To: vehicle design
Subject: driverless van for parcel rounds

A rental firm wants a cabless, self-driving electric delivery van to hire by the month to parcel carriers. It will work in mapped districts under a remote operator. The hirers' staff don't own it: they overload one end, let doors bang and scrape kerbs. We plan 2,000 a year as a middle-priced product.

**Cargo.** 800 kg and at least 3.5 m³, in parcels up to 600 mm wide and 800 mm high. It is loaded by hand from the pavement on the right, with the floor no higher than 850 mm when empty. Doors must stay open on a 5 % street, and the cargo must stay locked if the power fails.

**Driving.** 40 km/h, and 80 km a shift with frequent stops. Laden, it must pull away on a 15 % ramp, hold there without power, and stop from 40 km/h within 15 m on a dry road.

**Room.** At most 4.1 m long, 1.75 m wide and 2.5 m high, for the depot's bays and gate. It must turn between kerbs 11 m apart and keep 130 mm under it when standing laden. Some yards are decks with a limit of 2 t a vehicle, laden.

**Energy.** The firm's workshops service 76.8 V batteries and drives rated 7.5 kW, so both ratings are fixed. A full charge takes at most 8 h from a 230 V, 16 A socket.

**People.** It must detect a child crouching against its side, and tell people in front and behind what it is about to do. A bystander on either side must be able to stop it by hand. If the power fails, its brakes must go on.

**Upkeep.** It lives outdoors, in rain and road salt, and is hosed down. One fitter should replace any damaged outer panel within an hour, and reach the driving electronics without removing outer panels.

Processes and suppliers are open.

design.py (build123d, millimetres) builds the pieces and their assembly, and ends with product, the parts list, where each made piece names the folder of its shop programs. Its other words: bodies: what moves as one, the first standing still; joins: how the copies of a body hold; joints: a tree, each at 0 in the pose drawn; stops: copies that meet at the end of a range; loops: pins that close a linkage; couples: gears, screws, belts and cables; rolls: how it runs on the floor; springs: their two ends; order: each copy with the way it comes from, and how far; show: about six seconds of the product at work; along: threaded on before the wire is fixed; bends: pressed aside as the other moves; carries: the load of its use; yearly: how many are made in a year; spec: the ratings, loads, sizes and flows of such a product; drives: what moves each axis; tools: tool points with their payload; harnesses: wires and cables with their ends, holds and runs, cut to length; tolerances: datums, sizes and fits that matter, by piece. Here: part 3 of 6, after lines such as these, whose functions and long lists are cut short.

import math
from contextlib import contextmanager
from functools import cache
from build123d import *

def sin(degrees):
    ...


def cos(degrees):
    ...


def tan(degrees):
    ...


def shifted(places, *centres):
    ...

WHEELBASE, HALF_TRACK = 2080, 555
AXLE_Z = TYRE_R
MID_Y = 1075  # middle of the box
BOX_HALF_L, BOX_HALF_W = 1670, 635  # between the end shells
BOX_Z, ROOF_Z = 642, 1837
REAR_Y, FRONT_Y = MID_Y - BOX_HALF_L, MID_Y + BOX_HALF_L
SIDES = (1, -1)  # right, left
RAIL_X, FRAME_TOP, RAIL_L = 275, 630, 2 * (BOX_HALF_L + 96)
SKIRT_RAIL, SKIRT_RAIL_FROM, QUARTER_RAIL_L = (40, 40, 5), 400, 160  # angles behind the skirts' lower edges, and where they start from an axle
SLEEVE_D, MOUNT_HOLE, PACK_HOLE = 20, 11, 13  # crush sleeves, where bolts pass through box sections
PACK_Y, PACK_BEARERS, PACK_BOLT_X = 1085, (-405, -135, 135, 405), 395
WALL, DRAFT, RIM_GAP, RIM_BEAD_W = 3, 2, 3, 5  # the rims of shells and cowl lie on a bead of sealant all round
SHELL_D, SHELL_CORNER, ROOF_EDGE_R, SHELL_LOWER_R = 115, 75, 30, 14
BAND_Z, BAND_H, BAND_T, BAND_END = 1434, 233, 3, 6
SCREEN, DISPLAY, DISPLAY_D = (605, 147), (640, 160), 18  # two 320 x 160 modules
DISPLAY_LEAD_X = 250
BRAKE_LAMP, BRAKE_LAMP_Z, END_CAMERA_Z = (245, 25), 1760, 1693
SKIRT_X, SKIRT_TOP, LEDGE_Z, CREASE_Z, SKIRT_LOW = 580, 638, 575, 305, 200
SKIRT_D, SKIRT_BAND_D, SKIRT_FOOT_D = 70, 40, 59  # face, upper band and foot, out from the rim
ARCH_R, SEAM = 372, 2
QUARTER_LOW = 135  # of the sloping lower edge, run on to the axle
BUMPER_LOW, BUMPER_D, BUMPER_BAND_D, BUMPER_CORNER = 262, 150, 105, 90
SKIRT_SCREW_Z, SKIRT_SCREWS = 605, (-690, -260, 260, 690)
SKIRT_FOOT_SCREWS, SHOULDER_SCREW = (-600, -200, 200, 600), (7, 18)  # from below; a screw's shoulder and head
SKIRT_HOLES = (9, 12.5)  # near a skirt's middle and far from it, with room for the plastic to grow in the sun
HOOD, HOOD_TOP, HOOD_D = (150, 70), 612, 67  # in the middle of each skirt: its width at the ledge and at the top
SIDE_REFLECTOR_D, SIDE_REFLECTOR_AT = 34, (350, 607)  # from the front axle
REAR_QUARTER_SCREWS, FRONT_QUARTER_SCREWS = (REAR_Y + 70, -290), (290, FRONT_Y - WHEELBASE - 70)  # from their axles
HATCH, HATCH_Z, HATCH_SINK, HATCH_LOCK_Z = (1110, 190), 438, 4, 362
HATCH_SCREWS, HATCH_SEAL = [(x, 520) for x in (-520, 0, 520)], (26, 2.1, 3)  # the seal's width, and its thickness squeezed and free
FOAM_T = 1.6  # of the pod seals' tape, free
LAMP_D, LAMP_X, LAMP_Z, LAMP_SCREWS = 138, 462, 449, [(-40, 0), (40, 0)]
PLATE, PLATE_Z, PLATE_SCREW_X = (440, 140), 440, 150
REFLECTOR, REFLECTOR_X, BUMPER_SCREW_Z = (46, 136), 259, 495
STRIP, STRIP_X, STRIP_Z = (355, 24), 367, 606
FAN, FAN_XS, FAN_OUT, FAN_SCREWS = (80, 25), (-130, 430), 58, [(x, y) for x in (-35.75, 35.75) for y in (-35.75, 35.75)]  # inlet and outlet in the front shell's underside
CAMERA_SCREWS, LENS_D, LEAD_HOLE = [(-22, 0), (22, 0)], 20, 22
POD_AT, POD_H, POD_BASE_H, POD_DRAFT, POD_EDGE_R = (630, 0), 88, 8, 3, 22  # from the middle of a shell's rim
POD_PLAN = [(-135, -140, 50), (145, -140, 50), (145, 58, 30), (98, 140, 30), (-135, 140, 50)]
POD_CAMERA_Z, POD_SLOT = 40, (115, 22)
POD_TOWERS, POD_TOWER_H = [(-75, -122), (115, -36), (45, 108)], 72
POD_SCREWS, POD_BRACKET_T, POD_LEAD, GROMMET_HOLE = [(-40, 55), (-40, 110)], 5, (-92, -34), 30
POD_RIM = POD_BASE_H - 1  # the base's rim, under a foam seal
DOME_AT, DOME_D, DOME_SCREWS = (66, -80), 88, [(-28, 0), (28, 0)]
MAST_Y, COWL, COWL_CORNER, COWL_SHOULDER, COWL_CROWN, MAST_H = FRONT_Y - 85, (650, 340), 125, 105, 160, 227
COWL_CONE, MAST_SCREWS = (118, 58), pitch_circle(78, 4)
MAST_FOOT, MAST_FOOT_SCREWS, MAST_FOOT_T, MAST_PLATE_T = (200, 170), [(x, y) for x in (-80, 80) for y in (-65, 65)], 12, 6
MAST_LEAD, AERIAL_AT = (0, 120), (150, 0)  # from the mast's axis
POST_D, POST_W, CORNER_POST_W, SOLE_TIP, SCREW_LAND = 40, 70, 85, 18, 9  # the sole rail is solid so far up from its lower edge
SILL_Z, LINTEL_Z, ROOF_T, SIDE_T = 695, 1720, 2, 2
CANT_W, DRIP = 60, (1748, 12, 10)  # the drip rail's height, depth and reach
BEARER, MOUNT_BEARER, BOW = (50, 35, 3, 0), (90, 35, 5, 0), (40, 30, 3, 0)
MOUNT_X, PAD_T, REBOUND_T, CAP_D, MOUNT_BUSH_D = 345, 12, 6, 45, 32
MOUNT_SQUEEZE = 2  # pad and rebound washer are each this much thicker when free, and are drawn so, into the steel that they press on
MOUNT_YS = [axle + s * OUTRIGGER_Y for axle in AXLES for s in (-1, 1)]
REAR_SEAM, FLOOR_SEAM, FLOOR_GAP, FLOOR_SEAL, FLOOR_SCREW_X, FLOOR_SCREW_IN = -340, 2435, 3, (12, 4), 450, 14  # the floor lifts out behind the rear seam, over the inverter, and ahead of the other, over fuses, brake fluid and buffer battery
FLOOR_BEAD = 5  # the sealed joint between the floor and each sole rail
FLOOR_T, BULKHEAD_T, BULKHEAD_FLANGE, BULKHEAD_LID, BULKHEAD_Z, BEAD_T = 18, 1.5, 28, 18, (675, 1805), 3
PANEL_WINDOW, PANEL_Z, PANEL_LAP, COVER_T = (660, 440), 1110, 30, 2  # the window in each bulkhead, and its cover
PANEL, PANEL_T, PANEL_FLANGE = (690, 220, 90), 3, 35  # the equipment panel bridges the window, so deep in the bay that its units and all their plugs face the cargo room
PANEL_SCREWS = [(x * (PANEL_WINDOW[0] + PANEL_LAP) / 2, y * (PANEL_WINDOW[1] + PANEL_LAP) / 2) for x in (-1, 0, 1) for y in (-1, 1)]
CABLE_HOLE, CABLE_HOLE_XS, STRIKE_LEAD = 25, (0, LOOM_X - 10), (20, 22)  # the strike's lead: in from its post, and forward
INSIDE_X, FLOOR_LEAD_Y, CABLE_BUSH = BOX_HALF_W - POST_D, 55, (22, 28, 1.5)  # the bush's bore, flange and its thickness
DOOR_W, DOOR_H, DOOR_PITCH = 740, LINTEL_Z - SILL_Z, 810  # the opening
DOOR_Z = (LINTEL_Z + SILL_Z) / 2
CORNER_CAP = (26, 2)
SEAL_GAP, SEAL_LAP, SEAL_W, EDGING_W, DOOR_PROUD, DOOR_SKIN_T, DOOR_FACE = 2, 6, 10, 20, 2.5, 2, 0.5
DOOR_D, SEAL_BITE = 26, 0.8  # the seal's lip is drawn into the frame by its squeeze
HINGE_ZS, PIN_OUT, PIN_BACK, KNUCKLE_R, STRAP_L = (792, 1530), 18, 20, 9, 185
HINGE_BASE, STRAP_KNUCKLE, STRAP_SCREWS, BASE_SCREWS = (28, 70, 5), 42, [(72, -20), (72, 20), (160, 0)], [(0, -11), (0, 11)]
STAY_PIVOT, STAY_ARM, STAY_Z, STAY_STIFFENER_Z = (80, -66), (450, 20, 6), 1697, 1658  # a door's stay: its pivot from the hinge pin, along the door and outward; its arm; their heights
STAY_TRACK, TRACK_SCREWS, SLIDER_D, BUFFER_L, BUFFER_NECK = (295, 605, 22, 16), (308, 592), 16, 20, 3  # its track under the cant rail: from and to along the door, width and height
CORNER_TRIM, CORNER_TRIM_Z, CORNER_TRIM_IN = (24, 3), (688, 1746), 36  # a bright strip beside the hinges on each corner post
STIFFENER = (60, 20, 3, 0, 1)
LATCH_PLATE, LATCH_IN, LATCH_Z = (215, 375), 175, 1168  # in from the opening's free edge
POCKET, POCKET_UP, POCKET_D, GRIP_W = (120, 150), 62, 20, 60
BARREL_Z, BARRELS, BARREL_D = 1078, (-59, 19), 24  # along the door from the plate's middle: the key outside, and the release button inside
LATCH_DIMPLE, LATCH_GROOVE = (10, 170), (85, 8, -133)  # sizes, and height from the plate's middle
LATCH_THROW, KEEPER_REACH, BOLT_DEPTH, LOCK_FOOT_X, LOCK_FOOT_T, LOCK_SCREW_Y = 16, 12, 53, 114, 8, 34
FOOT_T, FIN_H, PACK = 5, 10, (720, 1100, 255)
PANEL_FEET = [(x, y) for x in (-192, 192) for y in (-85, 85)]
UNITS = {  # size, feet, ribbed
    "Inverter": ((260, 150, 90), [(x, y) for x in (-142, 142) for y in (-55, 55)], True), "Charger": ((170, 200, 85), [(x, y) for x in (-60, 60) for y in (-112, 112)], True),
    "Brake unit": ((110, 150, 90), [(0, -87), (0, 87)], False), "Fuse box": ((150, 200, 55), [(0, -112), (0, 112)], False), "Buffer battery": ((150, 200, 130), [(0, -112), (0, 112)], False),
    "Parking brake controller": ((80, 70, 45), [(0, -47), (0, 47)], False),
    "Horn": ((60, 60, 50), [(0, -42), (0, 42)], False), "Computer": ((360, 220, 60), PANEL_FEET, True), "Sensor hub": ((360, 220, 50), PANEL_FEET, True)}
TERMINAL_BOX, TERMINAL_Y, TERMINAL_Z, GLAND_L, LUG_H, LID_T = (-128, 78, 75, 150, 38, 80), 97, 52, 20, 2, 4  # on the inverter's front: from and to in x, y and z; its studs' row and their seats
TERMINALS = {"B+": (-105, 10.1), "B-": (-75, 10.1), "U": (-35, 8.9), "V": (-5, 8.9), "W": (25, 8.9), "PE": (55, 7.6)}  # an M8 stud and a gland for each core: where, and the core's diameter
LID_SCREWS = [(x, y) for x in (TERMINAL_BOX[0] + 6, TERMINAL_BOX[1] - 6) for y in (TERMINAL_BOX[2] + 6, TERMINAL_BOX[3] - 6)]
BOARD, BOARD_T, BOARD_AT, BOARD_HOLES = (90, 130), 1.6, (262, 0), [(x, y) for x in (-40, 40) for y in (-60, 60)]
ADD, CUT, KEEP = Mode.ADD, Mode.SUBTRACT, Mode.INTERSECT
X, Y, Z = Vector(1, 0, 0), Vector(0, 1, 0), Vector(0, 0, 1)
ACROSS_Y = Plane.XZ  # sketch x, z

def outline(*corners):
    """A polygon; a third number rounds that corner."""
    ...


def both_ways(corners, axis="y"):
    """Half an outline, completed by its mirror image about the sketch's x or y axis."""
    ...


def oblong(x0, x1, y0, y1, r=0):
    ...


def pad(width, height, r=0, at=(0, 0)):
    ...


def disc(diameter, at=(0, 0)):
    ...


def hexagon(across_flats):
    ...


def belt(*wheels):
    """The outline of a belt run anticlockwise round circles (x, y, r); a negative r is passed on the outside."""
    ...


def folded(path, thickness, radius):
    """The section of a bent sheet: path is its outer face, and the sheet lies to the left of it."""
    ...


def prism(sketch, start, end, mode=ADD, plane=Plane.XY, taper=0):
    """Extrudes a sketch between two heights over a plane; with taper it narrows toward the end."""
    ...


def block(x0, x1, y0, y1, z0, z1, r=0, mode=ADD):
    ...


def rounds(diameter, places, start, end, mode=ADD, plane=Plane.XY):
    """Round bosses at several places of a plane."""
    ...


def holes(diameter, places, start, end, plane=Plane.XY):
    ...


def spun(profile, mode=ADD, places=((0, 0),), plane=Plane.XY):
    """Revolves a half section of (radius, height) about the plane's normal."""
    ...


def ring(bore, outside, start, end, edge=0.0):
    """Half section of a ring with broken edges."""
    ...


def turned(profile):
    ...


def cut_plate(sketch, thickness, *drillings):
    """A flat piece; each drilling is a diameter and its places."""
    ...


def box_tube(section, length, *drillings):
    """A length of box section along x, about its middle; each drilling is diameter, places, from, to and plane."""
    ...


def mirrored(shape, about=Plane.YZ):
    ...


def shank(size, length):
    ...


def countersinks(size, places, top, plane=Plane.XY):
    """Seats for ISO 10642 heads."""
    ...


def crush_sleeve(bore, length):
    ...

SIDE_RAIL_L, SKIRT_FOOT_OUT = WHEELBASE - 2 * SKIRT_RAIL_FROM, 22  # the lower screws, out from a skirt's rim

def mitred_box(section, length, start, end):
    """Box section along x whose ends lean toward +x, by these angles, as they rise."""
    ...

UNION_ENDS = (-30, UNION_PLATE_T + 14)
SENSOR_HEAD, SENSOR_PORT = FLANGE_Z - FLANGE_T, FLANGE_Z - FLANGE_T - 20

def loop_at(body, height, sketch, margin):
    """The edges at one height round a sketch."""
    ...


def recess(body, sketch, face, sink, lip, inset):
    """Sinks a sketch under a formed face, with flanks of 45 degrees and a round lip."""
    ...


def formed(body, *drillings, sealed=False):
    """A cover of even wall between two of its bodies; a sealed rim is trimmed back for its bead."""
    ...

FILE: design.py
# ================================================================ skirts: x along the van, y height, z outward
FOOT_BACK = 1
LOWER_EDGES = {0: ((REAR_Y + SEAM, BUMPER_LOW), (0, QUARTER_LOW)), WHEELBASE / 2: ((-WHEELBASE / 2, SKIRT_LOW), (WHEELBASE / 2, SKIRT_LOW)),
               WHEELBASE: ((0, QUARTER_LOW), (FRONT_Y - WHEELBASE - SEAM, BUMPER_LOW))}  # of the three covers of a side, by where each has its origin along the van


def skirt_body(origin, axles, inset):
    """The face, the set-back band over it and the foot under the crease, each cut by the wheel arches."""
    (x0, low0), (x1, low1) = LOWER_EDGES[origin]
    tiers = [(CREASE_Z, CREASE_Z, LEDGE_Z, SKIRT_D, 0, 22, 16), (LEDGE_Z - 50, LEDGE_Z - 50, SKIRT_TOP, SKIRT_BAND_D, 2, 10, 6), (low0, low1, CREASE_Z + 90, SKIRT_FOOT_D, FOOT_BACK, 22, 16)]
    with BuildPart() as body:
        for left, right, top, depth, back, corner, edge in tiers:
            plan = outline((x0 + back, left), (x1 - back, right), (x1 - back, top), (x0 + back, top)).cut(*(disc(2 * (ARCH_R + back), (x, AXLE_Z)) for x in axles))
            plan = max(plan.faces(), key=lambda f: f.area)
            plan = plan.fillet_2d(corner, plan.vertices())
            plan = Face(plan.outer_wire().offset_2d(-inset)) if inset else plan
            tier = Solid.extrude(plan, Z * (depth - inset))
            tier = tier.draft([f for f in tier.faces() if abs(f.normal_at().Z) < 0.1], Plane.XY, DRAFT)
            add(tier.fillet(edge - inset, tier.faces().sort_by(Axis.Z)[-1].edges()))
    return body.part


def hood_body(inset):
    """It stands on the ledge and runs down into the face."""
    foot, top = HOOD[0] / 2, HOOD[1] / 2
    plan = outline(*both_ways([(foot + 20, LEDGE_Z - 60, 8), (foot + 20, LEDGE_Z - 18, 12), (top, HOOD_TOP, 16)]))
    plan = Face(plan.outer_wire().offset_2d(-inset)) if inset else plan
    hood = Solid.extrude(plan, Z * (HOOD_D - inset))
    hood = hood.draft([f for f in hood.faces() if abs(f.normal_at().Z) < 0.1], Plane.XY, DRAFT)
    return hood.fillet(5 - inset, hood.faces().sort_by(Axis.Z)[-1].edges())


def side_skirt_body(inset):
    half = WHEELBASE / 2
    with BuildPart() as body:
        add(skirt_body(half, (-half, half), inset))
        add(hood_body(inset))
        recess(body, pad(HATCH[0] + 2, HATCH[1] + 2, 9, (0, HATCH_Z)), SKIRT_D, HATCH_SINK, 7, inset)
    return body.part


def skirt_foot(origin):
    """The outside of a cover's lower wall, over the middle of its rail: x along the edge, y outward, z down."""
    a, b = (Vector(p) + X * s * FOOT_BACK for s, p in zip(SIDES, LOWER_EDGES[origin]))
    way, x = (b - a).normalized(), (2 * origin / WHEELBASE - 1) * (SKIRT_RAIL_FROM + QUARTER_RAIL_L / 2)
    up = Z.cross(way)
    return Plane(a + way * ((x - a.X) / way.X) + (Z + up * tan(DRAFT)) * SKIRT_FOOT_OUT, way, Z * sin(DRAFT) - up * cos(DRAFT))


def skirt_screws(origin, above, below=(0,)):
    """The holes along a cover's band and in its lower wall."""
    size = lambda x: SKIRT_HOLES[origin == WHEELBASE / 2 and abs(x) > WHEELBASE / 4]
    return [*((size(x), [(x, SKIRT_SCREW_Z)], 0, SKIRT_D) for x in above), *((size(x), [(x, 0)], -WALL - 1, 1, skirt_foot(origin)) for x in below)]


def make_shoulder_screw():  # its shoulder seats on the steel, and the cover slides under its flange
    shoulder, head = SHOULDER_SCREW
    with BuildPart() as piece:
        spun([*shank(5, WALL + 8)[:3], (2.5, -WALL), (shoulder / 2, -WALL), (shoulder / 2, 0), (head / 2, 0), (head / 2, 1), (5, 2.4), (3, 3.2), (0, 3.2)])
        prism(hexagon(4), 0.6, 4, CUT)
    return piece.part


def make_left_skirt():
    return formed(side_skirt_body, *skirt_screws(WHEELBASE / 2, SKIRT_SCREWS, SKIRT_FOOT_SCREWS))


HATCH_WINDOW, HATCH_WINDOW_Z = (HATCH[0] - 130, HATCH[1] - 70), HATCH_Z + 5


def right_skirt_body(inset):
    """With a tunnel behind the hatch."""
    with BuildPart() as body:
        add(side_skirt_body(inset))
        mouth = pad(*(size + 2 * inset for size in HATCH_WINDOW), 25 + inset, (0, HATCH_WINDOW_Z))
        prism(mouth, SKIRT_D, 0, CUT, taper=4)
        fillet(loop_at(body, SKIRT_D - HATCH_SINK - inset, mouth, 1), 9 - inset)
    return body.part


def make_right_skirt():
    return formed(right_skirt_body, *skirt_screws(WHEELBASE / 2, SKIRT_SCREWS, SKIRT_FOOT_SCREWS), (7, [*HATCH_SCREWS, (0, HATCH_LOCK_Z)], 0, SKIRT_D))


HATCH_HOLES = shifted([*HATCH_SCREWS, (0, HATCH_LOCK_Z)], (0, -HATCH_Z))


def make_service_hatch():
    return cut_plate(pad(*HATCH, 8), 2, (5.5, HATCH_HOLES))


def make_rivet_nut():  # its flange limits the squeeze of the seal
    return turned([(2.5, -12), (3.2, -12), (3.54, -11), (3.54, 0), (5, 0), (5, HATCH_SEAL[1]), (2.5, HATCH_SEAL[1])])


def make_hatch_seal():
    wide, _, thick = HATCH_SEAL
    with BuildPart() as piece:
        add(cut_plate(pad(*HATCH, 8), thick, (10.5, HATCH_HOLES)))
        prism(pad(HATCH[0] - 2 * wide, HATCH[1] - 2 * wide), 0, thick, CUT)
    return piece.part


def rear_quarter_body(inset):
    x0 = REAR_Y + SEAM
    with BuildPart() as body:
        add(skirt_body(0, (0,), inset))
        recess(body, outline((x0 + 35, 345, 8), (-ARCH_R - 28, 345, 8), (-ARCH_R + 42, 530, 8), (x0 + 35, 530, 8)), SKIRT_D, 5, 7, inset)
    return body.part


def front_quarter_body(inset):
    return skirt_body(WHEELBASE, (0,), inset)


def make_right_rear_quarter():
    return formed(rear_quarter_body, *skirt_screws(0, REAR_QUARTER_SCREWS))


def make_left_rear_quarter():
    return mirrored(make_right_rear_quarter())


def make_right_front_quarter():
    return formed(front_quarter_body, *skirt_screws(WHEELBASE, FRONT_QUARTER_SCREWS))


def make_left_front_quarter():
    return mirrored(make_right_front_quarter())


def make_side_reflector():
    return turned([(0, 0), (SIDE_REFLECTOR_D / 2, 0), (SIDE_REFLECTOR_D / 2 - 1, 5, 2), (0, 5)])


# ================================================================ pods: x outward, y toward the van's middle, z up from the roof
def pod_plan(inset):
    plan = outline(*POD_PLAN)
    return Face(plan.outer_wire().offset_2d(-inset)) if inset else plan


def pod_wall(corner, along):
    """The outer face of the cover's wall after a corner, at the height of the cameras."""
    a, b = (Vector(POD_PLAN[k][:2]) for k in (corner, corner + 1))
    way = (b - a).normalized()
    out = way.cross(Z)
    return Plane(a + way * along - out * (POD_CAMERA_Z - POD_BASE_H) * tan(POD_DRAFT) + Z * POD_CAMERA_Z, way, out * cos(POD_DRAFT) + Z * sin(POD_DRAFT))


POD_CAMERAS, POD_SLOT_WALL = (pod_wall(1, 140), pod_wall(2, 43)), pod_wall(0, 150)


def pod_body(inset):
    with BuildPart() as body:
        prism(pod_plan(inset), POD_BASE_H, POD_H - inset, taper=POD_DRAFT)
        fillet(body.faces().sort_by(Axis.Z)[-1].edges(), POD_EDGE_R - inset)
    return body.part


def pod_cover_moulding():
    with BuildPart() as bosses:
        spun([(1.4, POD_TOWER_H), (3.6, POD_TOWER_H), (3.9, POD_H), (0, POD_H), (0, POD_H - 5), (1.3, POD_H - 5)], places=POD_TOWERS)
        add(pod_body(WALL / 2), mode=KEEP)
    with BuildPart() as piece:
        add([formed(pod_body), bosses.part])
        prism(pad(*POD_SLOT, 8, (0, 8)), 1, -1.5, CUT, POD_SLOT_WALL, taper=20)
    return piece.part


def make_pod_cover_a():
    with BuildPart() as piece:
        add(pod_cover_moulding())
        for wall in POD_CAMERAS:
            holes(LENS_D + 0.5, [(0, 0)], -WALL - 1, 1, wall)
            holes(4.5, CAMERA_SCREWS, -WALL - 1, 1, wall)
    return piece.part


def make_pod_cover_b():
    return mirrored(make_pod_cover_a())


def make_pod_base_a():
    with BuildPart() as piece:
        prism(pod_plan(0.5), POD_RIM, 0, taper=30)
        prism(pod_plan(4), POD_RIM, WALL, CUT, taper=30)
        spun([(0, 1), (8.5, 1), (6.5, POD_TOWER_H), (0, POD_TOWER_H)], places=POD_TOWERS)
        spun([(0, 0), (6.2, 0), (4.2, POD_TOWER_H - WALL), (2, POD_TOWER_H - WALL), (2, POD_TOWER_H), (0, POD_TOWER_H)], CUT, POD_TOWERS)
        for diameter, places in ((6.6, POD_SCREWS), (GROMMET_HOLE, [POD_LEAD]), (LEAD_HOLE, [DOME_AT]), (4.5, shifted(DOME_SCREWS, DOME_AT))):
            holes(diameter, places, 0, WALL)
    return piece.part


def make_pod_base_b():
    return mirrored(make_pod_base_a())


def make_pod_bracket():  # it carries the overhang and the dome back to the cant rail
    plan = outline((-62, 126, 10), (10, 126, 20), (103, 20, 20), (103, -112, 15), (20, -112, 20), (-62, 10, 20))
    return cut_plate(plan, POD_BRACKET_T, (6.6, POD_SCREWS), (LEAD_HOLE, [DOME_AT]), (4.5, shifted(DOME_SCREWS, DOME_AT)))


def make_pod_seal():
    return cut_plate(pod_plan(0.5) - pod_plan(3.5), FOAM_T)

# ================================================================ mast: about its axis, z up from the roof
def cowl_body(inset):
    lean, slope = 8, 60
    cone = math.degrees(math.atan2((COWL_CONE[0] - COWL_CONE[1]) / 2 + 10, MAST_H - COWL_CROWN))
    with BuildPart() as body:
        wall = inset / cos(lean)
        shoulder = COWL_SHOULDER + (wall - inset / cos(slope)) / (tan(slope) - tan(lean))
        prism(pad(COWL[0] - 2 * wall, COWL[1] - 2 * wall, COWL_CORNER - wall), 0, shoulder, taper=lean)
        prism(body.faces().sort_by(Axis.Z)[-1].moved(Pos(Z=-shoulder)), shoulder, COWL_CROWN - inset, taper=slope)
        for height, blend in ((shoulder, 20), (COWL_CROWN - inset, 20)):
            fillet(loop_at(body, height, pad(*COWL), 1), blend - inset)
        radius = lambda z: COWL_CONE[1] + (MAST_H - z) * tan(cone) - inset / cos(cone)
        spun([(0, COWL_SHOULDER), (radius(COWL_SHOULDER + 10), COWL_SHOULDER), (radius(COWL_SHOULDER + 10), COWL_SHOULDER + 10), (radius(MAST_H - inset), MAST_H - inset, 7 - inset), (0, MAST_H - inset)])
    return body.part


def make_cowl():
    return formed(cowl_body, (LEAD_HOLE, [(0, 0), AERIAL_AT], COWL_SHOULDER, MAST_H), (5.5, MAST_SCREWS, COWL_CROWN, MAST_H), sealed=True)


def make_cowl_bead():  # under the cowl's rim, on the roof and down the front shell's slope
    rim, knee, reach = pad(*COWL, COWL_CORNER).outer_wire().offset_2d(-0.5), FRONT_Y - MAST_Y + RIM_GAP, COWL[1]
    with BuildPart() as piece:
        prism(Face(rim, [rim.offset_2d(-RIM_BEAD_W)]), -10, RIM_GAP)
        prism(outline((-reach, 0), (knee, 0), (knee, -RIM_GAP * tan(DRAFT)), (reach, (knee - RIM_GAP - reach) * tan(DRAFT)), (reach, 10), (-reach, 10)), -COWL[0], COWL[0], KEEP, Plane.YZ)
    return piece.part


MAST_LEG_H = MAST_H - WALL - MAST_FOOT_T - MAST_PLATE_T


def make_mast_foot():
    return cut_plate(pad(*MAST_FOOT, 12), MAST_FOOT_T, (8, MAST_FOOT_SCREWS), (12, MAST_SCREWS))  # the lidar's screws and their key go up through it


def make_mast_leg():
    return cut_plate(outline(*both_ways([(60, 0), (20, MAST_LEG_H)])), MAST_PLATE_T)


def make_mast_head():
    return cut_plate(disc(100), MAST_PLATE_T, (LEAD_HOLE + 4, [(0, 0)]), (5.5, MAST_SCREWS))


# ================================================================ box frame and panels
BOX_L, ROOF_W, POST_L = 2 * BOX_HALF_L, 2 * (BOX_HALF_W - ROOF_EDGE_R), DOOR_H
POST, CORNER_POST = (POST_W, POST_D, 3, 0), (CORNER_POST_W, POST_D, 3, 0)
HINGE_POST, LATCH_POST, DOOR_POST = (*POST, 1), (*POST, -1), (*CORNER_POST, 1)
CANT_X, BOW_TOP = BOX_HALF_W - CANT_W, ROOF_Z - ROOF_T
POD_SCREW_X = POD_AT[0] + POD_SCREWS[0][0]
STAY_X = BOX_HALF_W + PIN_OUT + STAY_PIVOT[1]
TRACK_SCREW_YS = [s * (pin + way * along) for s in SIDES for pin, way in ((DOOR_PITCH / 2 - DOOR_W / 2 - PIN_BACK, 1), (1.5 * DOOR_PITCH + DOOR_W / 2 + PIN_BACK, -1)) for along in TRACK_SCREWS]
POD_SCREW_YS = [s * (BOX_HALF_L - y) for s in SIDES for _, y in POD_SCREWS]


def sole_section():
    """Inward and up from its middle; under the floor it slopes away at 45 degrees, clear of a tyre on the crossed rear axle."""
    wide, high, bevel, slope_wall = POST_D / 2, (SILL_Z - BOX_Z) / 2, BEARER[1], WALL * tan(22.5)
    skin = outline((-wide, -high), (wide - bevel, -high), (wide, bevel - high), (wide, high), (-wide, high))
    room = outline((WALL - wide, SOLE_TIP - high), (wide - WALL - slope_wall - bevel + SOLE_TIP, SOLE_TIP - high), (wide - WALL, bevel - high + slope_wall), (wide - WALL, high - WALL), (WALL - wide, high - WALL))
    return Face(skin.outer_wire(), [room.outer_wire()])


def make_sole_rail():
    with BuildPart() as piece:
        prism(sole_section(), -BOX_HALF_L, BOX_HALF_L, plane=Plane.YZ)
    return piece.part


def cant_section():
    """Outward and up from the outer lower corner: a round shoulder over a drip rail."""
    high, (drip, deep, reach) = BOW_TOP - LINTEL_Z, DRIP
    drip -= LINTEL_Z
    skin = outline((-CANT_W, 0), (0, 0), (0, drip), (reach, drip), (reach, drip + WALL), (0, drip + deep), (0, high, ROOF_EDGE_R), (-CANT_W, high))
    land = STAY_X - BOX_HALF_W + 10
    room = outline((WALL - CANT_W, SCREW_LAND), (land, SCREW_LAND), (land, WALL), (-WALL, WALL), (-WALL, high - WALL, ROOF_EDGE_R - WALL),
                   (-ROOF_EDGE_R - WALL, high - WALL), (-ROOF_EDGE_R - WALL, high - SCREW_LAND), (WALL - CANT_W, high - SCREW_LAND))
    return Face(skin.outer_wire(), [room.outer_wire()])


def make_cant_rail():
    with BuildPart() as piece:
        prism(cant_section(), -BOX_HALF_L, BOX_HALF_L, plane=Plane.YZ)
        holes(6, [(y, POD_SCREW_X - BOX_HALF_W) for y in POD_SCREW_YS], BOW_TOP - LINTEL_Z - SCREW_LAND, BOW_TOP - LINTEL_Z)
        holes(6, [(y, STAY_X - BOX_HALF_W) for y in TRACK_SCREW_YS], 0, SCREW_LAND)
    return piece.part


def post(section, pins, *more):
    """Along x, upward; z is outward."""
    spots = [(z - DOOR_Z + up, y) for z in HINGE_ZS for y in pins for _, up in BASE_SCREWS]
    return box_tube(section, POST_L, *([(6, spots, POST_D / 2 - SCREW_LAND, POST_D / 2)] if pins else []), *more)


STRIKE_SCREWS = [(0, -45), (0, 45)]


def make_wall_post():
    return post(POST, [])


def make_hinge_post():
    return post(HINGE_POST, [s * (POST_W / 2 - PIN_BACK) for s in SIDES])


def make_latch_post():
    return post(LATCH_POST, [], (6, [(BARREL_Z - DOOR_Z + up, 0) for _, up in STRIKE_SCREWS], -POST_D / 2, SCREW_LAND - POST_D / 2))


def make_corner_post():
    return post(CORNER_POST, [])


def make_rear_door_post():
    return post(DOOR_POST, [PIN_BACK - CORNER_POST_W / 2])


def make_front_door_post():
    return post(DOOR_POST, [CORNER_POST_W / 2 - PIN_BACK])


BEARER_L, BEARER_BEVELS = 2 * INSIDE_X + BEARER[1], (45, -45)


def bearer(section, *drillings):
    """Across the box, its ends sawn to the sole rails' slopes."""
    with BuildPart() as piece:
        add(mitred_box(section, BEARER_L, *BEARER_BEVELS))
        for drilling in drillings:
            holes(*drilling)
    return piece.part


def make_bearer():
    return bearer(BEARER)


def make_end_bearer():
    return bearer(BEARER, (CABLE_HOLE, [(x, 0) for x in CABLE_HOLE_XS], -BEARER[0], BEARER[0], ACROSS_Y), (9, [(s * FLOOR_SCREW_X, 0) for s in SIDES], 0, BEARER[1]))


def make_hatch_bearer():
    return bearer(BEARER, (9, [(s * FLOOR_SCREW_X, FLOOR_SCREW_IN) for s in SIDES], 0, BEARER[1]))


def make_load_rail():
    return box_tube(BEARER, 2 * INSIDE_X)


def make_flush_rivet_nut():  # M6
    return turned([(3, -14), (4.2, -14), (4.54, -13), (4.54, 0), (3, 0)])


def make_cable_bush():
    bore, flange, thick = CABLE_BUSH
    return turned([(bore / 2, thick, 1), (flange / 2, thick), (flange / 2, 0), (CABLE_HOLE / 2, 0), (CABLE_HOLE / 2, -BEARER[0] - 1), (bore / 2, -BEARER[0] - 1, 1)])


def make_mount_bearer():
    return bearer(MOUNT_BEARER, (MOUNT_BUSH_D, [(s * MOUNT_X, 0) for s in SIDES], -BEARER[1], BEARER[1]))


BEARER_SLEEVE_L = PAD_T + BEARER[1] + REBOUND_T
CAP_T = SILL_Z - FRAME_TOP - BEARER_SLEEVE_L
CAP_WASHER = [(MOUNT_HOLE / 2, 0), (CAP_D / 2, 0), (CAP_D / 2, CAP_T - 0.5), (CAP_D / 2 - 0.5, CAP_T), (11.2, CAP_T), (MOUNT_HOLE / 2, CAP_T - 11.2 + MOUNT_HOLE / 2)]


def make_bearer_sleeve():  # the bolt clamps it, steel on steel, between cap washer and outrigger; the bearer rides round it on a rubber bush, between two preloaded rubbers
    return crush_sleeve(MOUNT_HOLE, BEARER_SLEEVE_L)


def make_cap_washer():
    return turned(CAP_WASHER)


def make_rebound_washer():
    return cut_plate(disc(CAP_D), REBOUND_T + MOUNT_SQUEEZE, (SLEEVE_D + 0.5, [(0, 0)]))


def make_mount_bush():
    return turned(ring(SLEEVE_D - 0.2, MOUNT_BUSH_D + 0.06, 0, BEARER[1], 0.8))


def make_roof_bow():
    return box_tube(BOW, 2 * CANT_X)


MAST_BOW_HOLES, MAST_ACCESS = [(x, 0) for x, y in MAST_FOOT_SCREWS if y > 0], 14  # the screws' heads pass the lower wall


def make_mast_bow():
    return box_tube(BOW, 2 * CANT_X, (9, MAST_BOW_HOLES, 0, BOW[1]), (MAST_ACCESS, MAST_BOW_HOLES, -BOW[1], 0))


def make_roof():
    with BuildPart() as piece:
        prism(pad(BOX_L, ROOF_W), 0, ROOF_T)
        holes(9, [(y, s * POD_SCREW_X) for y in POD_SCREW_YS for s in SIDES], 0, ROOF_T)
        holes(9, [(MAST_Y - MID_Y + y, x) for x, y in MAST_FOOT_SCREWS], 0, ROOF_T)
    return piece.part


LEFT_WALL, LEFT_WALL_Z = (BOX_L - 30, DRIP[0] - 676), (DRIP[0] + 676) / 2 - 1


def make_left_wall():
    return cut_plate(pad(*LEFT_WALL), SIDE_T)


FLOOR, FLOOR_Y = (FLOOR_SEAM - REAR_SEAM, 2 * (INSIDE_X - FLOOR_BEAD)), (FLOOR_SEAM + REAR_SEAM) / 2
FLOOR_LEADS = [(MID_Y - FLOOR_Y + s * DOOR_PITCH + FLOOR_LEAD_Y, STRIKE_LEAD[0] - INSIDE_X) for s in SIDES]
MOUNTS = [(s * MOUNT_X, y) for y in MOUNT_YS for s in SIDES]


def make_floor():
    with BuildPart() as piece:
        prism(pad(*FLOOR), 0, FLOOR_T)
        holes(CAP_D + 5, [(y - FLOOR_Y, x) for x, y in MOUNTS], 0, FLOOR_T)
        holes(24, FLOOR_LEADS, 0, FLOOR_T)
    return piece.part


def make_floor_bead():  # it fills the joint and seals the plywood's edge
    return cut_plate(pad(FLOOR[0], FLOOR_BEAD), FLOOR_T)


FLOOR_HATCH_L, REAR_HATCH_L = FRONT_Y - FLOOR_SEAM, REAR_SEAM - REAR_Y  # the openings at the floor's ends


def floor_hatch_plan(long, more=0):
    return pad(2 * (INSIDE_X - FLOOR_GAP + more), long + 2 * (more - FLOOR_GAP))


def floor_screws(long):
    """About a hatch's middle; y runs from its seam to the end of the box."""
    return [(s * FLOOR_SCREW_X, y) for s in SIDES for y in (FLOOR_SCREW_IN - long / 2, (long - BEARER[0]) / 2)]


def floor_hatch(long):
    with BuildPart() as piece:
        add(cut_plate(floor_hatch_plan(long), FLOOR_T, (6.6, floor_screws(long))))
        countersinks(6, floor_screws(long), FLOOR_T)
    return piece.part


def floor_hatch_seal(long):  # round the hatch's edge, as thick as it is free
    return cut_plate(floor_hatch_plan(long, FLOOR_SEAL[1]) - floor_hatch_plan(long), FLOOR_SEAL[0])


def make_floor_hatch():
    return floor_hatch(FLOOR_HATCH_L)


def make_rear_floor_hatch():
    return floor_hatch(REAR_HATCH_L)


def make_floor_hatch_seal():
    return floor_hatch_seal(FLOOR_HATCH_L)


def make_rear_floor_hatch_seal():
    return floor_hatch_seal(REAR_HATCH_L)


def make_body_pad():  # hanging under z = 0
    free = PAD_T + MOUNT_SQUEEZE
    with BuildPart() as piece:
        prism(pad(80, 44, 8), 0, -free, taper=DRAFT)
        spun([(0, 0), (SLEEVE_D / 2 + 0.25, 0), (SLEEVE_D / 2 + 0.25 + free * tan(DRAFT), -free), (0, -free)], CUT)
    return piece.part


BULKHEAD_SIDE, BULKHEAD_TOP, LID_HALF = BOX_HALF_W - WALL - BEAD_T, ROOF_Z - WALL - BEAD_T, INSIDE_X - 5


def make_bulkhead():  # its flanges lap inside the end shell, with room for a bead of glue
    side, top, flange, lid = BULKHEAD_SIDE, BULKHEAD_TOP, BULKHEAD_FLANGE, BULKHEAD_LID
    tip = side - flange * tan(DRAFT)
    with BuildPart() as piece:
        prism(folded([(-tip, flange), (-side, 0), (side, 0), (tip, flange)], BULKHEAD_T, BULKHEAD_T), -BULKHEAD_Z[0], -BULKHEAD_Z[1], plane=ACROSS_Y)
        prism(folded([(BULKHEAD_Z[1], 0), (top, 0), (top - lid * tan(DRAFT), lid)], BULKHEAD_T, BULKHEAD_T), -LID_HALF, LID_HALF, plane=Plane.YZ)
        prism(pad(*PANEL_WINDOW, 15, (0, PANEL_Z)), 0, BULKHEAD_T, CUT)
        holes(6.4, shifted(PANEL_SCREWS, (0, PANEL_Z)), 0, BULKHEAD_T)
    return piece.part


def bead(length, reach):
    """Elastic glue on a flange, along x; it takes up the forming's tolerance and its growth in the sun."""
    corners = [(rise - out * tan(DRAFT), out) for rise, out in ((0, 4), (BEAD_T, 4), (BEAD_T, reach), (0, reach))]
    with BuildPart() as piece:
        prism(outline(*corners), -length / 2, length / 2, plane=Plane.YZ)
    return piece.part


def make_side_bead():
    return bead(BULKHEAD_Z[1] - BULKHEAD_Z[0], BULKHEAD_FLANGE)


def make_top_bead():
    return bead(2 * LID_HALF, BULKHEAD_LID)


def make_rim_bead():  # between a shell's rim and the end of the box, without a break
    rim = outline(*both_ways([(BOX_HALF_W, BOX_Z, SHELL_LOWER_R), (BOX_HALF_W, ROOF_Z, ROOF_EDGE_R)])).outer_wire()
    return cut_plate(Face(rim, [rim.offset_2d(-RIM_BEAD_W)]), RIM_GAP)


def make_equipment_panel():  # a hat section, its flanges on z = 0
    half, high, deep = PANEL[0] / 2, PANEL[1] / 2, PANEL[2]
    with BuildPart() as piece:
        prism(folded(both_ways([(-half - PANEL_FLANGE, 0), (-half, 0), (-half, deep - PANEL_T)]), PANEL_T, PANEL_T), -high, high, plane=ACROSS_Y)
        holes(8.75, PANEL_FEET, deep - PANEL_T, deep)
        holes(4.2, shifted(BOARD_HOLES, BOARD_AT), deep - PANEL_T, deep)
    return piece.part


def make_service_cover():
    return cut_plate(pad(*(size + 2 * PANEL_LAP for size in PANEL_WINDOW), 10), COVER_T, (5.5, PANEL_SCREWS))


# ================================================================ doors: x from the hinges to the latch, y up, z outward from the posts' face
LEAF_W, LEAF_H = DOOR_W - 2 * SEAL_W, DOOR_H - 2 * SEAL_W
SKIN_Z = DOOR_FACE - DOOR_SKIN_T
SLOT_Z = SKIN_Z - 0.6  # room for paint, anodising and glue
PIN_X, LATCH_X = -DOOR_W / 2 - PIN_BACK, DOOR_W / 2 - LATCH_IN
# sections: inward from the leaf's edge, and outward
EDGING = [(0, DOOR_PROUD), (0, -DOOR_D), (EDGING_W, -DOOR_D), (EDGING_W, 2 - DOOR_D), (2, 2 - DOOR_D), (2, SLOT_Z - 2), (12, SLOT_Z - 2), (12, SLOT_Z - 0.8), (10.5, SLOT_Z), (2, SLOT_Z), (2, DOOR_FACE),
          (EDGING_W - 1.5, DOOR_FACE), (EDGING_W, DOOR_FACE + 0.8), (EDGING_W, DOOR_PROUD)]
SEAL = [(0, DOOR_PROUD), (-SEAL_W - SEAL_LAP, DOOR_PROUD), (-SEAL_W - SEAL_LAP, -SEAL_BITE), (-SEAL_W - 2, -SEAL_BITE), (-SEAL_W - 1, 0), (-3, 0), (-3, -12), (SEAL_GAP - SEAL_W, -17), (SEAL_GAP - SEAL_W, -20), (0, -15)]


def mitred(section, length):
    """A length of door profile along x, mitred at both ends."""
    with BuildPart() as piece:
        prism(outline(*section), -length, length, plane=Plane.YZ)
        prism(outline(*both_ways([(length / 2 + 40, -40), (length / 2 - 40, 40)])), -40, 40, KEEP)
    return piece.part


def make_door_rail():
    return mitred(EDGING, LEAF_W)


def make_door_stile():
    return mitred(EDGING, LEAF_H)


def make_short_seal():
    return mitred(SEAL, LEAF_W)


def make_long_seal():
    return mitred(SEAL, LEAF_H)


def make_corner_cap():
    """It covers a mitre of the door's edging."""
    leg, thick = CORNER_CAP
    with BuildPart() as piece:
        prism(outline((0, 0, 3), (leg, 0, 1.5), (leg, EDGING_W, 1.5), (EDGING_W, EDGING_W, 1), (EDGING_W, leg, 1.5), (0, leg, 1.5)), 0, thick, taper=3)
    return piece.part


SKIN_SCREWS = [(PIN_X + x, z - DOOR_Z + y) for z in HINGE_ZS for x, y in STRAP_SCREWS]


def make_door_skin():
    with BuildPart() as piece:
        prism(pad(LEAF_W - 5, LEAF_H - 5, 2), -DOOR_SKIN_T / 2, DOOR_SKIN_T / 2)
        holes(6.6, SKIN_SCREWS, -DOOR_SKIN_T, DOOR_SKIN_T)
        prism(pad(LATCH_PLATE[0] - 40, LATCH_PLATE[1] - 40, 8, (LATCH_X, LATCH_Z - DOOR_Z)), -DOOR_SKIN_T, DOOR_SKIN_T, CUT)
    return piece.part


STIFFENER_L = LEAF_W - 2 * EDGING_W - 2


def make_door_stiffener():
    return box_tube(STIFFENER, STIFFENER_L, (6, [(PIN_X + x, y) for x, y in STRAP_SCREWS], STIFFENER[1] / 2 - SCREW_LAND, STIFFENER[1] / 2))


LOCK_STIFFENER_L, LOCK_STIFFENER_Z = HINGE_ZS[1] - HINGE_ZS[0] - STIFFENER[0], sum(HINGE_ZS) / 2


def make_lock_stiffener():  # upright between the two at the hinges, its thick wall toward the lock
    return box_tube(STIFFENER, LOCK_STIFFENER_L, (6, [(BARREL_Z - LOCK_STIFFENER_Z + s * LOCK_SCREW_Y, 0) for s in SIDES], STIFFENER[1] / 2 - SCREW_LAND, STIFFENER[1] / 2))


NECK_DROP = 1.5  # the flat of the strap's neck, under the pin


def hinge_base_casting():
    """About the pin's foot: x toward the door, y up, z outward."""
    wide, high, thick = HINGE_BASE
    with BuildPart() as piece:
        prism(pad(wide, high, 3), 0, thick)
        for s in SIDES:
            prism(outline((-KNUCKLE_R - 2, 1), (KNUCKLE_R, 1), (KNUCKLE_R, PIN_OUT), (-KNUCKLE_R - 2, PIN_OUT)), s * (STRAP_KNUCKLE / 2 + 0.2), s * (high / 2), plane=ACROSS_Y)
            rounds(2 * KNUCKLE_R, [(0, PIN_OUT)], s * (STRAP_KNUCKLE / 2 + 0.2), s * (high / 2), plane=ACROSS_Y)
    return piece.part


def make_hinge_base():
    with BuildPart() as piece:
        add(hinge_base_casting())
        holes(7.98, [(0, PIN_OUT)], -HINGE_BASE[1], HINGE_BASE[1], ACROSS_Y)
        holes(6.6, BASE_SCREWS, 0, HINGE_BASE[2])
        countersinks(6, BASE_SCREWS, HINGE_BASE[2])
    return piece.part


STRAP_TOP = 6.5


def hinge_strap_casting():
    neck, step_x = PIN_OUT - NECK_DROP, PIN_BACK + SEAL_W + EDGING_W + 2
    over_base = HINGE_BASE[2] + 0.6
    side = [(-3, PIN_OUT - KNUCKLE_R + 1), (KNUCKLE_R, over_base), (14.5, over_base), (17, DOOR_PROUD + 0.5), (step_x, DOOR_PROUD + 0.5), (step_x, DOOR_FACE), (STRAP_L, DOOR_FACE), (STRAP_L, STRAP_TOP), (step_x + 12, STRAP_TOP), (step_x + 6, 11),
            (26, 12.5), (15.5, neck), (0, neck)]
    half = STRAP_KNUCKLE / 2
    with BuildPart() as piece:
        prism(outline(*side), -40, 40, plane=ACROSS_Y)
        rounds(2 * KNUCKLE_R, [(0, PIN_OUT)], -40, 40, plane=ACROSS_Y)
        prism(outline(*both_ways([(-20, half), (16, half, 10), (45, 34, 30), (STRAP_L, 24, 20)], "x")), 0, 40, KEEP)
        prism(belt((step_x + 12, 0, 11), (140, 0, 9)), STRAP_TOP - 1, STRAP_TOP + 4, taper=35)
    return piece.part


def make_hinge_strap():
    with BuildPart() as piece:
        add(hinge_strap_casting())
        holes(10, [(0, PIN_OUT)], -40, 40, ACROSS_Y)
        holes(6.6, STRAP_SCREWS, 0, STRAP_TOP)
    return piece.part


def make_hinge_bush():
    return turned(ring(8.08, 10.02, -STRAP_KNUCKLE / 2, STRAP_KNUCKLE / 2))


# the door stay, about the hinge pin and the underside of its arm: x along the shut door, y outward, z up
TRACK_Z, STAY_FOOT_Y = LINTEL_Z - STAY_TRACK[3] - STAY_Z, SKIN_Z - STIFFENER[1] - PIN_OUT
TRACK_MIDDLE, SLIDER_Z = (STAY_TRACK[0] + STAY_TRACK[1]) / 2, (TRACK_Z + 4, TRACK_Z + 12)
KEYHOLE_X = STAY_TRACK[1] - 34  # where buffer and slider go in, beyond their travel


def slider_at(swing):
    """How far along its track the arm's slider stands with the door so far open."""
    pivot = Vector(STAY_PIVOT).rotate(Axis.Z, swing)
    return pivot.X + math.sqrt(STAY_ARM[0] ** 2 - (pivot.Y - STAY_PIVOT[1]) ** 2)


def make_stay_track():  # about its own middle
    (start, end, wide, high), spots = STAY_TRACK, [(x - TRACK_MIDDLE, 0) for x in TRACK_SCREWS]
    with BuildPart() as piece:
        prism(pad(end - start, wide, 2), TRACK_Z, TRACK_Z + high)
        prism(pad(end - start - 50, 10.2), TRACK_Z, SLIDER_Z[0], CUT)
        prism(pad(end - start - 50, SLIDER_D + 0.2), SLIDER_Z[0] - 0.1, SLIDER_Z[1] + 0.1, CUT)
        prism(pad(BUFFER_L + 1, SLIDER_D + 1, 2, (KEYHOLE_X - TRACK_MIDDLE, 0)), TRACK_Z, SLIDER_Z[1] + 0.1, CUT)
        holes(6.6, spots, TRACK_Z, TRACK_Z + high)
        countersinks(6, spots, -TRACK_Z, Plane((0, 0, 0), X, -Z))
    return piece.part


def make_stay_buffer():  # about its middle; its neck stands in the track's slot, and a set screw jacks it against the lips
    with BuildPart() as piece:
        prism(pad(BUFFER_L, SLIDER_D, 2), 0, SLIDER_Z[1] - SLIDER_Z[0])
        rounds(10, [(0, 0)], -BUFFER_NECK, 0)
        holes(6, [(0, 0)], -BUFFER_NECK, SLIDER_Z[1] - SLIDER_Z[0])
    return piece.part


def make_stay_arm():  # about its pivot
    length, wide, thick = STAY_ARM
    with BuildPart() as piece:
        prism(belt((0, 0, wide / 2), (length, 0, wide / 2)), 0, thick)
        rounds(10, [(length, 0)], thick, SLIDER_Z[0])
        rounds(SLIDER_D, [(length, 0)], *SLIDER_Z)
        holes(10.06, [(0, 0)], 0, thick)
    return piece.part


STAY_FOOT_T = 4


def make_stay_bracket():  # about the arm's pivot, which stands on a pack of friction discs
    (along, out), middle, thick = STAY_PIVOT, STAY_STIFFENER_Z - STAY_Z, STAY_ARM[2]
    foot, top = STAY_FOOT_Y - out, middle + STIFFENER[0] / 2
    with BuildPart() as piece:
        prism(oblong(STRAP_SCREWS[0][0] - along - 12, STRAP_SCREWS[2][0] - along + 12, top - STIFFENER[0], top + 1, 4), -foot, STAY_FOOT_T - foot, plane=ACROSS_Y)
        prism(outline((-14, -14, 13), (14, -14, 20), (50, foot - STAY_FOOT_T), (-14, foot - STAY_FOOT_T)), top - 4, top + 1)
        spun([(0, top), (12, top), (12, 0), (5, 0), (5, thick + 0.05), (9, thick + 0.05), (9, thick + 3), (0, thick + 3)])
        holes(6.6, [(x - along, middle + up) for x, up in STRAP_SCREWS], -foot, STAY_FOOT_T - foot, ACROSS_Y)
    return piece.part


def make_corner_trim():
    return cut_plate(pad(CORNER_TRIM_Z[1] - CORNER_TRIM_Z[0], CORNER_TRIM[0]), CORNER_TRIM[1])


def latch_plate_moulding():
    with BuildPart() as piece:
        prism(pad(*LATCH_PLATE, 12), 0, WALL, taper=10)
        prism(pad(POCKET[0] + 6, POCKET[1] + 6, 15, (0, POCKET_UP)), 0, -POCKET_D, taper=8)
        prism(pad(POCKET[0] + 1, POCKET[1] + 1, 12, (0, POCKET_UP)), WALL, WALL - POCKET_D, CUT, taper=8)
        for mark in (disc(LATCH_DIMPLE[0], (0, LATCH_DIMPLE[1])), pad(*LATCH_GROOVE[:2], 3, (0, LATCH_GROOVE[2]))):
            prism(mark, WALL, WALL - 0.8, CUT, taper=30)
    return piece.part


GRIP_X, GRIP_SCREWS = 44, [(0, -45), (0, 45)]


def make_latch_plate_a():
    with BuildPart() as piece:
        add(latch_plate_moulding())
        holes(BARREL_D + 0.5, [(BARRELS[0], BARREL_Z - LATCH_Z)], 0, WALL)
        holes(4, shifted(GRIP_SCREWS, (GRIP_X, POCKET_UP)), -POCKET_D, 0)
    return piece.part


def make_latch_plate_b():
    return mirrored(make_latch_plate_a())


GRIP_L, GRIP_PILOT, GRIP_SECTION = 126, 2.9, [(-5, 0), (9, 0), (9, 21, 4), (9 - GRIP_W + 8, 21, 2), (9 - GRIP_W + 8, 16, 2), (-5, 16, 4)]


def make_door_grip():
    with BuildPart() as piece:
        prism(outline(*GRIP_SECTION), -GRIP_L / 2, GRIP_L / 2, plane=ACROSS_Y)
        spun([(0, 0), (GRIP_PILOT / 2, 0), (GRIP_PILOT / 2, 14), (0, 14.9)], CUT, GRIP_SCREWS)
    return piece.part


def make_grip_backing():  # it spreads the pull on the grip over the pocket's floor
    return cut_plate(pad(POCKET[0] - 10, POCKET[1] - 10, 12), WALL, (4, shifted(GRIP_SCREWS, (GRIP_X, 0))))


LOCK_FRONT = LATCH_IN - 23  # the lock's nose, from the latch plate's middle
LOCK_FOOT_Z, LOCK_SCREWS = SKIN_Z - STIFFENER[1] - DOOR_FACE, [(LOCK_FOOT_X, s * LOCK_SCREW_Y) for s in SIDES]


def make_door_lock():
    """Slam lock whose key draws the bolt from outside, and a release button from inside; about the barrels' line, z from the back of the latch plate."""
    with BuildPart() as piece:
        block(BARRELS[0] - 20, 60, -36, 36, -34, 0, 6)
        block(BARRELS[0] - 20, LOCK_FRONT, -22, 22, -BOLT_DEPTH - 12, -30, 4)
        prism(pad(36, 2 * LOCK_SCREW_Y + 20, 6, (LOCK_FOOT_X, 0)), LOCK_FOOT_Z - LOCK_FOOT_T, LOCK_FOOT_Z)
        holes(6.6, LOCK_SCREWS, LOCK_FOOT_Z - LOCK_FOOT_T, LOCK_FOOT_Z)
        rounds(BARREL_D, [(BARRELS[0], 0)], 0, WALL + 3)
        rounds(BARREL_D, [(BARRELS[1], 0)], -BOLT_DEPTH - 22, -BOLT_DEPTH - 12)
        prism(pad(3, 12, at=(BARRELS[0], 0)), 0, WALL + 3, CUT)
        block(LOCK_FRONT - 40 - LATCH_THROW, LOCK_FRONT - 12, -12.1, 12.1, -BOLT_DEPTH - 7.1, -BOLT_DEPTH + 7.1, mode=CUT)
        block(LOCK_FRONT - 20, LOCK_FRONT, -9.1, 9.1, -BOLT_DEPTH - 7.1, -BOLT_DEPTH + 7.1, mode=CUT)
    return piece.part


def make_lock_bolt():
    tip = LOCK_FRONT + LATCH_THROW + 3
    with BuildPart() as piece:
        prism(Pos(0, -BOLT_DEPTH) * outline((LOCK_FRONT - 40, -7), (tip - 12, -7), (tip, 5), (tip, 7), (LOCK_FRONT - 40, 7)), -9, 9, plane=ACROSS_Y)
        block(LOCK_FRONT - 40, LOCK_FRONT - 12, -12, 12, -BOLT_DEPTH - 7, -BOLT_DEPTH + 7)
    return piece.part


# ================================================================ electric units; a socket is plug, mouth, way out and row
PLUG_SIZES = {"SMA": 8, "M12 8": 16, "M12 4": 16, "M12 power": 18, "M23 2": 26, "M40 2": 44, "M40 4": 44, "fitting": 14, "lead": (36, 18), "Superseal 2": (16, 14), "Superseal 3": (22, 15),
              "Deutsch 4": (19, 19), "Deutsch 6": (24, 20), "Deutsch 8": (29, 20), "Deutsch 12": (38, 20)}


def on_top(piece, **sockets):
    size, _, ribbed = UNITS[piece]
    return {name: (plug, (x, y, size[2] + (2 if ribbed else 10)), Z, X) for name, (plug, x, y) in sockets.items()}


SENSOR_PORTS = {**{(name, s): (plug, (-s * x, 120, 22), Y, X) for s in SIDES for name, plug, x in (("dome", "M12 8", 160), ("side camera", "SMA", 130), ("corner camera", "SMA", 110))}, "camera": ("SMA", (0, 120, 22), Y, X),
                "power": ("Deutsch 6", (-150, -120, 22), -Y, X), "link": ("M12 8", (-110, -120, 22), -Y, X), "bumper lidar": ("M12 8", (20, -120, 22), -Y, X)}
SOCKETS = {
    "Computer": {**SENSOR_PORTS, "mast lidar": ("M12 8", (40, 120, 22), Y, X), "aerial": ("SMA", (-35, 120, 22), Y, X), "modem": ("SMA", (-65, 120, 22), Y, X), "fan": ("Superseal 2", (130, -120, 22), -Y, X),
                 "chassis": ("Deutsch 4", (-70, -120, 22), -Y, X)},
    "Sensor hub": SENSOR_PORTS,
    "Battery pack": {"traction": ("lead", (-120, -555, -70), -Y, X), "charge": ("M40 4", (-120, 555, -70), Y, X), "data": ("Deutsch 12", (170, 555, -70), Y, X)},
    "Inverter": {"resolver": ("M12 8", (110, 85, 50), Y, X), **on_top("Inverter", data=("Deutsch 6", 105, -40))},
    "Charger": on_top("Charger", charge=("M40 4", -40, -50), data=("Deutsch 4", 40, -60), converter=("lead", 50, 40), mains=("M12 power", -10, 70)),
    "Fuse box": on_top("Fuse box", converter=("M40 4", -42, 55), battery=("M40 4", 42, 55), steering=("M40 2", -42, -20), brakes=("M23 2", -35, -80), loads=("Deutsch 12", 42, -60), logic=("Deutsch 6", 42, -12)),
    "Buffer battery": on_top("Buffer battery", poles=("lead", -20, 30), parking=("Superseal 2", -40, -50)), "Horn": on_top("Horn", horn=("Superseal 2", 0, 0)),
    "Parking brake controller": on_top("Parking brake controller", power=("Superseal 2", 25, 18), data=("Deutsch 6", -22, 15), actuators=("Deutsch 4", 5, -20)),
    "Brake unit": on_top("Brake unit", data=("Deutsch 6", 25, 50), power=("M23 2", -25, 45), speeds=("Deutsch 8", 0, 0), **{f"pipe {k}": ("fitting", 24 * k - 36, -50) for k in range(4)}),
    "Steering motor": {"power": ("M40 2", (24, -184, 102), Z, X), "data": ("Deutsch 4", (72, -184, 102), Z, Y)},
    "Camera": {"coax": ("SMA", (0, 0, -32), -Z, X)}, "Display": {"lead": ("Deutsch 4", (DISPLAY_LEAD_X, 0, -10), -Z, X)},
    "Door strike": {"lead": ("Deutsch 4", (-40, STRIKE_LEAD[1], STRIKE_LEAD[0]), -X, Y)},
    **{piece: {"lead": ("Superseal 2", (0, 0, -10), -Z, X)} for piece in ("Brake lamp", "Indicator strip")},
    **{piece: {"lead": ("Superseal 3", (0, 0, -10), -Z, X)} for piece in ("Tail lamp", "Headlamp")},
    "Bumper lidar": {"lead": ("M12 8", (0, 0, -10), -Z, X)}, "Dome lidar": {"lead": ("M12 8", (0, 0, 6), Z, X)}, "Mast lidar": {"lead": ("M12 8", (0, 0, -10), -Z, X)},
    "Satellite aerial": {name: ("SMA", (0, y, -10), -Z, X) for name, y in (("lead", 5.5), ("modem", -5.5))}, "Filter fan": {"lead": ("lead", (FAN[0] / 2, 0, 20), X, Y)},
    "Wheel sensor": {"lead": ("Superseal 2", (0, 0, SENSOR_PORT), -Z, Y)}, "Pipe union": {name: ("fitting", (0, 0, z), way, X) for name, z, way in zip(("pipe", "hose"), UNION_ENDS, (-Z, Z))},
    "Stop button": {"lead": ("Deutsch 4", (0, 0, -30), -Z, X)}, "Power switch": {"lead": ("M12 4", (0, 0, -45), -Z, X)}, "Charging inlet": {"lead": ("M12 power", (0, 0, -45), -Z, X)},
}


def add_sockets(piece):
    for plug, at, out, row in SOCKETS[piece].values():
        size = PLUG_SIZES[plug]
        prism(pad(*size, 3) if isinstance(size, tuple) else disc(size), -12, 0, plane=Plane(at, row, out))


EARTH_COLLAR, RING_T = 3, 1  # a ring terminal lies between a stud's collar and its nut
EARTH_STUD = [(0, 0), (7, 0), (7, EARTH_COLLAR), (3, EARTH_COLLAR), (3, 13.5), (2.5, 14), (0, 14)]
UNIT_EARTHS = {piece: Plane((-UNITS[piece][0][0] / 2, y, 45), Y, -X) for piece, y in (("Charger", 40), ("Inverter", 0))}


def make_earth_stud():
    return turned(EARTH_STUD)


STUD_TOP = TERMINAL_Z + 15


def gland_centre(core):
    x, diameter = TERMINALS[core]
    return x, TERMINAL_Z + diameter / 2


def terminal_box():
    x0, x1, y0, y1, low, top = TERMINAL_BOX
    studs = [(x, TERMINAL_Y) for x, _ in TERMINALS.values()]
    with BuildPart() as box:
        block(x0, x1, y0 - 8, y1, low, top, 6)
        block(x0 + 4, x1 - 4, y0 + 4, y1 - 4, low + 4, top, 2, CUT)
        rounds(11, LID_SCREWS, low, top)
        rounds(20, studs, low, TERMINAL_Z)
        rounds(8, studs, TERMINAL_Z, STUD_TOP)
        for core, (_, diameter) in TERMINALS.items():
            prism(Pos(*gland_centre(core)) * hexagon(22), -y1, -y1 - GLAND_L, plane=ACROSS_Y)
            holes(diameter, [gland_centre(core)], 5 - y1, -y1 - GLAND_L, ACROSS_Y)
        holes(5, LID_SCREWS, top - 12, top)
    return box.part


def make_terminal_lid():  # with its gasket, and the pin that closes the interlock switch
    return cut_plate(oblong(*TERMINAL_BOX[:4], 6), LID_T, (5.5, LID_SCREWS))

def make_unit(piece):
    """A cased unit standing on z = 0, with its feet, cooling ribs and sockets."""
    (wide, long, high), feet, ribbed = UNITS[piece]
    with BuildPart() as unit:
        prism(pad(wide, long, 8), 0, high - FIN_H * ribbed)
        if ribbed:
            add([Solid.make_box(3, long - 16, FIN_H, Plane((x - 1.5, 8 - long / 2, high - FIN_H))) for x in range(20 - wide // 2, wide // 2 - 10, 20)])
        for spot in feet:
            prism(pad(30, 30, 6, spot), 0, FOOT_T)
        add_sockets(piece)
        if piece == "Inverter":
            add(terminal_box())
        if piece in UNIT_EARTHS:
            spun(EARTH_STUD, plane=UNIT_EARTHS[piece])
        holes(6.6, feet, 0, FOOT_T)
    return unit.part


def make_zone_controller():
    return cut_plate(pad(*BOARD, 3), BOARD_T, (3.2, BOARD_HOLES))


def make_door_strike():  # x upward, z in from its post; a bevelled keeper reaches out to each bolt's ramp
    with BuildPart() as piece:
        block(-30, 30, -34, 34, 0, 32, 4)
        block(-56, 56, -10, 10, 0, FOOT_T, 6)
        tip = POST_W / 2 + KEEPER_REACH
        prism(outline(*both_ways([(tip - 2, 0), (tip, 2), (tip, BOLT_DEPTH - 7.2 - DOOR_FACE - POST_D)])), -15, 15, plane=Plane.YZ)
        add_sockets("Door strike")
        holes(6.6, [spot[::-1] for spot in STRIKE_SCREWS], 0, FOOT_T)
    return piece.part


TIE_MOUNT_H = 6


def make_tie_mount():  # the bundle lies along x
    with BuildPart() as piece:
        prism(pad(28, 28, 3), 0, 2)
        prism(pad(12, 8), 2, TIE_MOUNT_H)
        block(-3, 3, -4, 4, 2, 4, mode=CUT)
    return piece.part


PACK_BOLTS = [(s * PACK_BOLT_X, y) for y in PACK_BEARERS for s in SIDES]


def make_battery_pack():  # hanging under z = 0
    with BuildPart() as piece:
        prism(pad(*PACK[:2], 30), -10, -PACK[2], taper=1)
        prism(pad(2 * PACK_BOLT_X + 50, PACK[1] + 20, 30), -10, 0)
        add_sockets("Battery pack")
        prism(pad(90, 56, 8, (0, -48)), PACK[0] / 2 - 5, PACK[0] / 2 + 30, plane=Plane.YZ)  # the service disconnect, behind the skirt's hatch
        prism(pad(70, 12, 4, (0, -48)), PACK[0] / 2 + 30, PACK[0] / 2 + 55, plane=Plane.YZ)
        holes(13, PACK_BOLTS, -10, 0)
    return piece.part


def make_camera():  # z = 0 on the back of its wall
    with BuildPart() as piece:
        prism(pad(54, 24, 6), -5, 0)
        prism(pad(24, 24, 3), -22, -5)
        spun([(0, 0), (LENS_D / 2, 0), (LENS_D / 2, WALL + 2), (7, WALL + 2), (0, WALL + 4)])
        add_sockets("Camera")
        holes(4, CAMERA_SCREWS, -5, 0)
    return piece.part


def make_display():
    with BuildPart() as piece:
        prism(pad(*DISPLAY, 3), 0, DISPLAY_D)
        prism(pad(SCREEN[0] - 1, SCREEN[1] - 1, 4), DISPLAY_D, DISPLAY_D + BAND_T)
        add_sockets("Display")
    return piece.part


def lamp_bar(size, depth):
    with BuildPart() as piece:
        prism(pad(*size, 8), 0, depth, taper=20)
        add_sockets("Brake lamp")
    return piece.part


def make_brake_lamp():
    return lamp_bar(BRAKE_LAMP, 8)


def make_indicator_strip():
    return lamp_bar(STRIP, 6)


def make_round_lamp():
    r = LAMP_D / 2
    with BuildPart() as piece:
        spun([(0, 0), (r, 0), (r - 1, 16, 4), (r - 10, 16), (r - 12, 12), (r - 24, 18), (30, 18), (28, 15), (24, 20), (0, 23)])
        add_sockets("Tail lamp")
        holes(5, LAMP_SCREWS, 0, 11)
    return piece.part


def make_reflector():
    return cut_plate(pad(*REFLECTOR, 10), 6, (6.6, [(0, BUMPER_SCREW_Z - PLATE_Z)]))
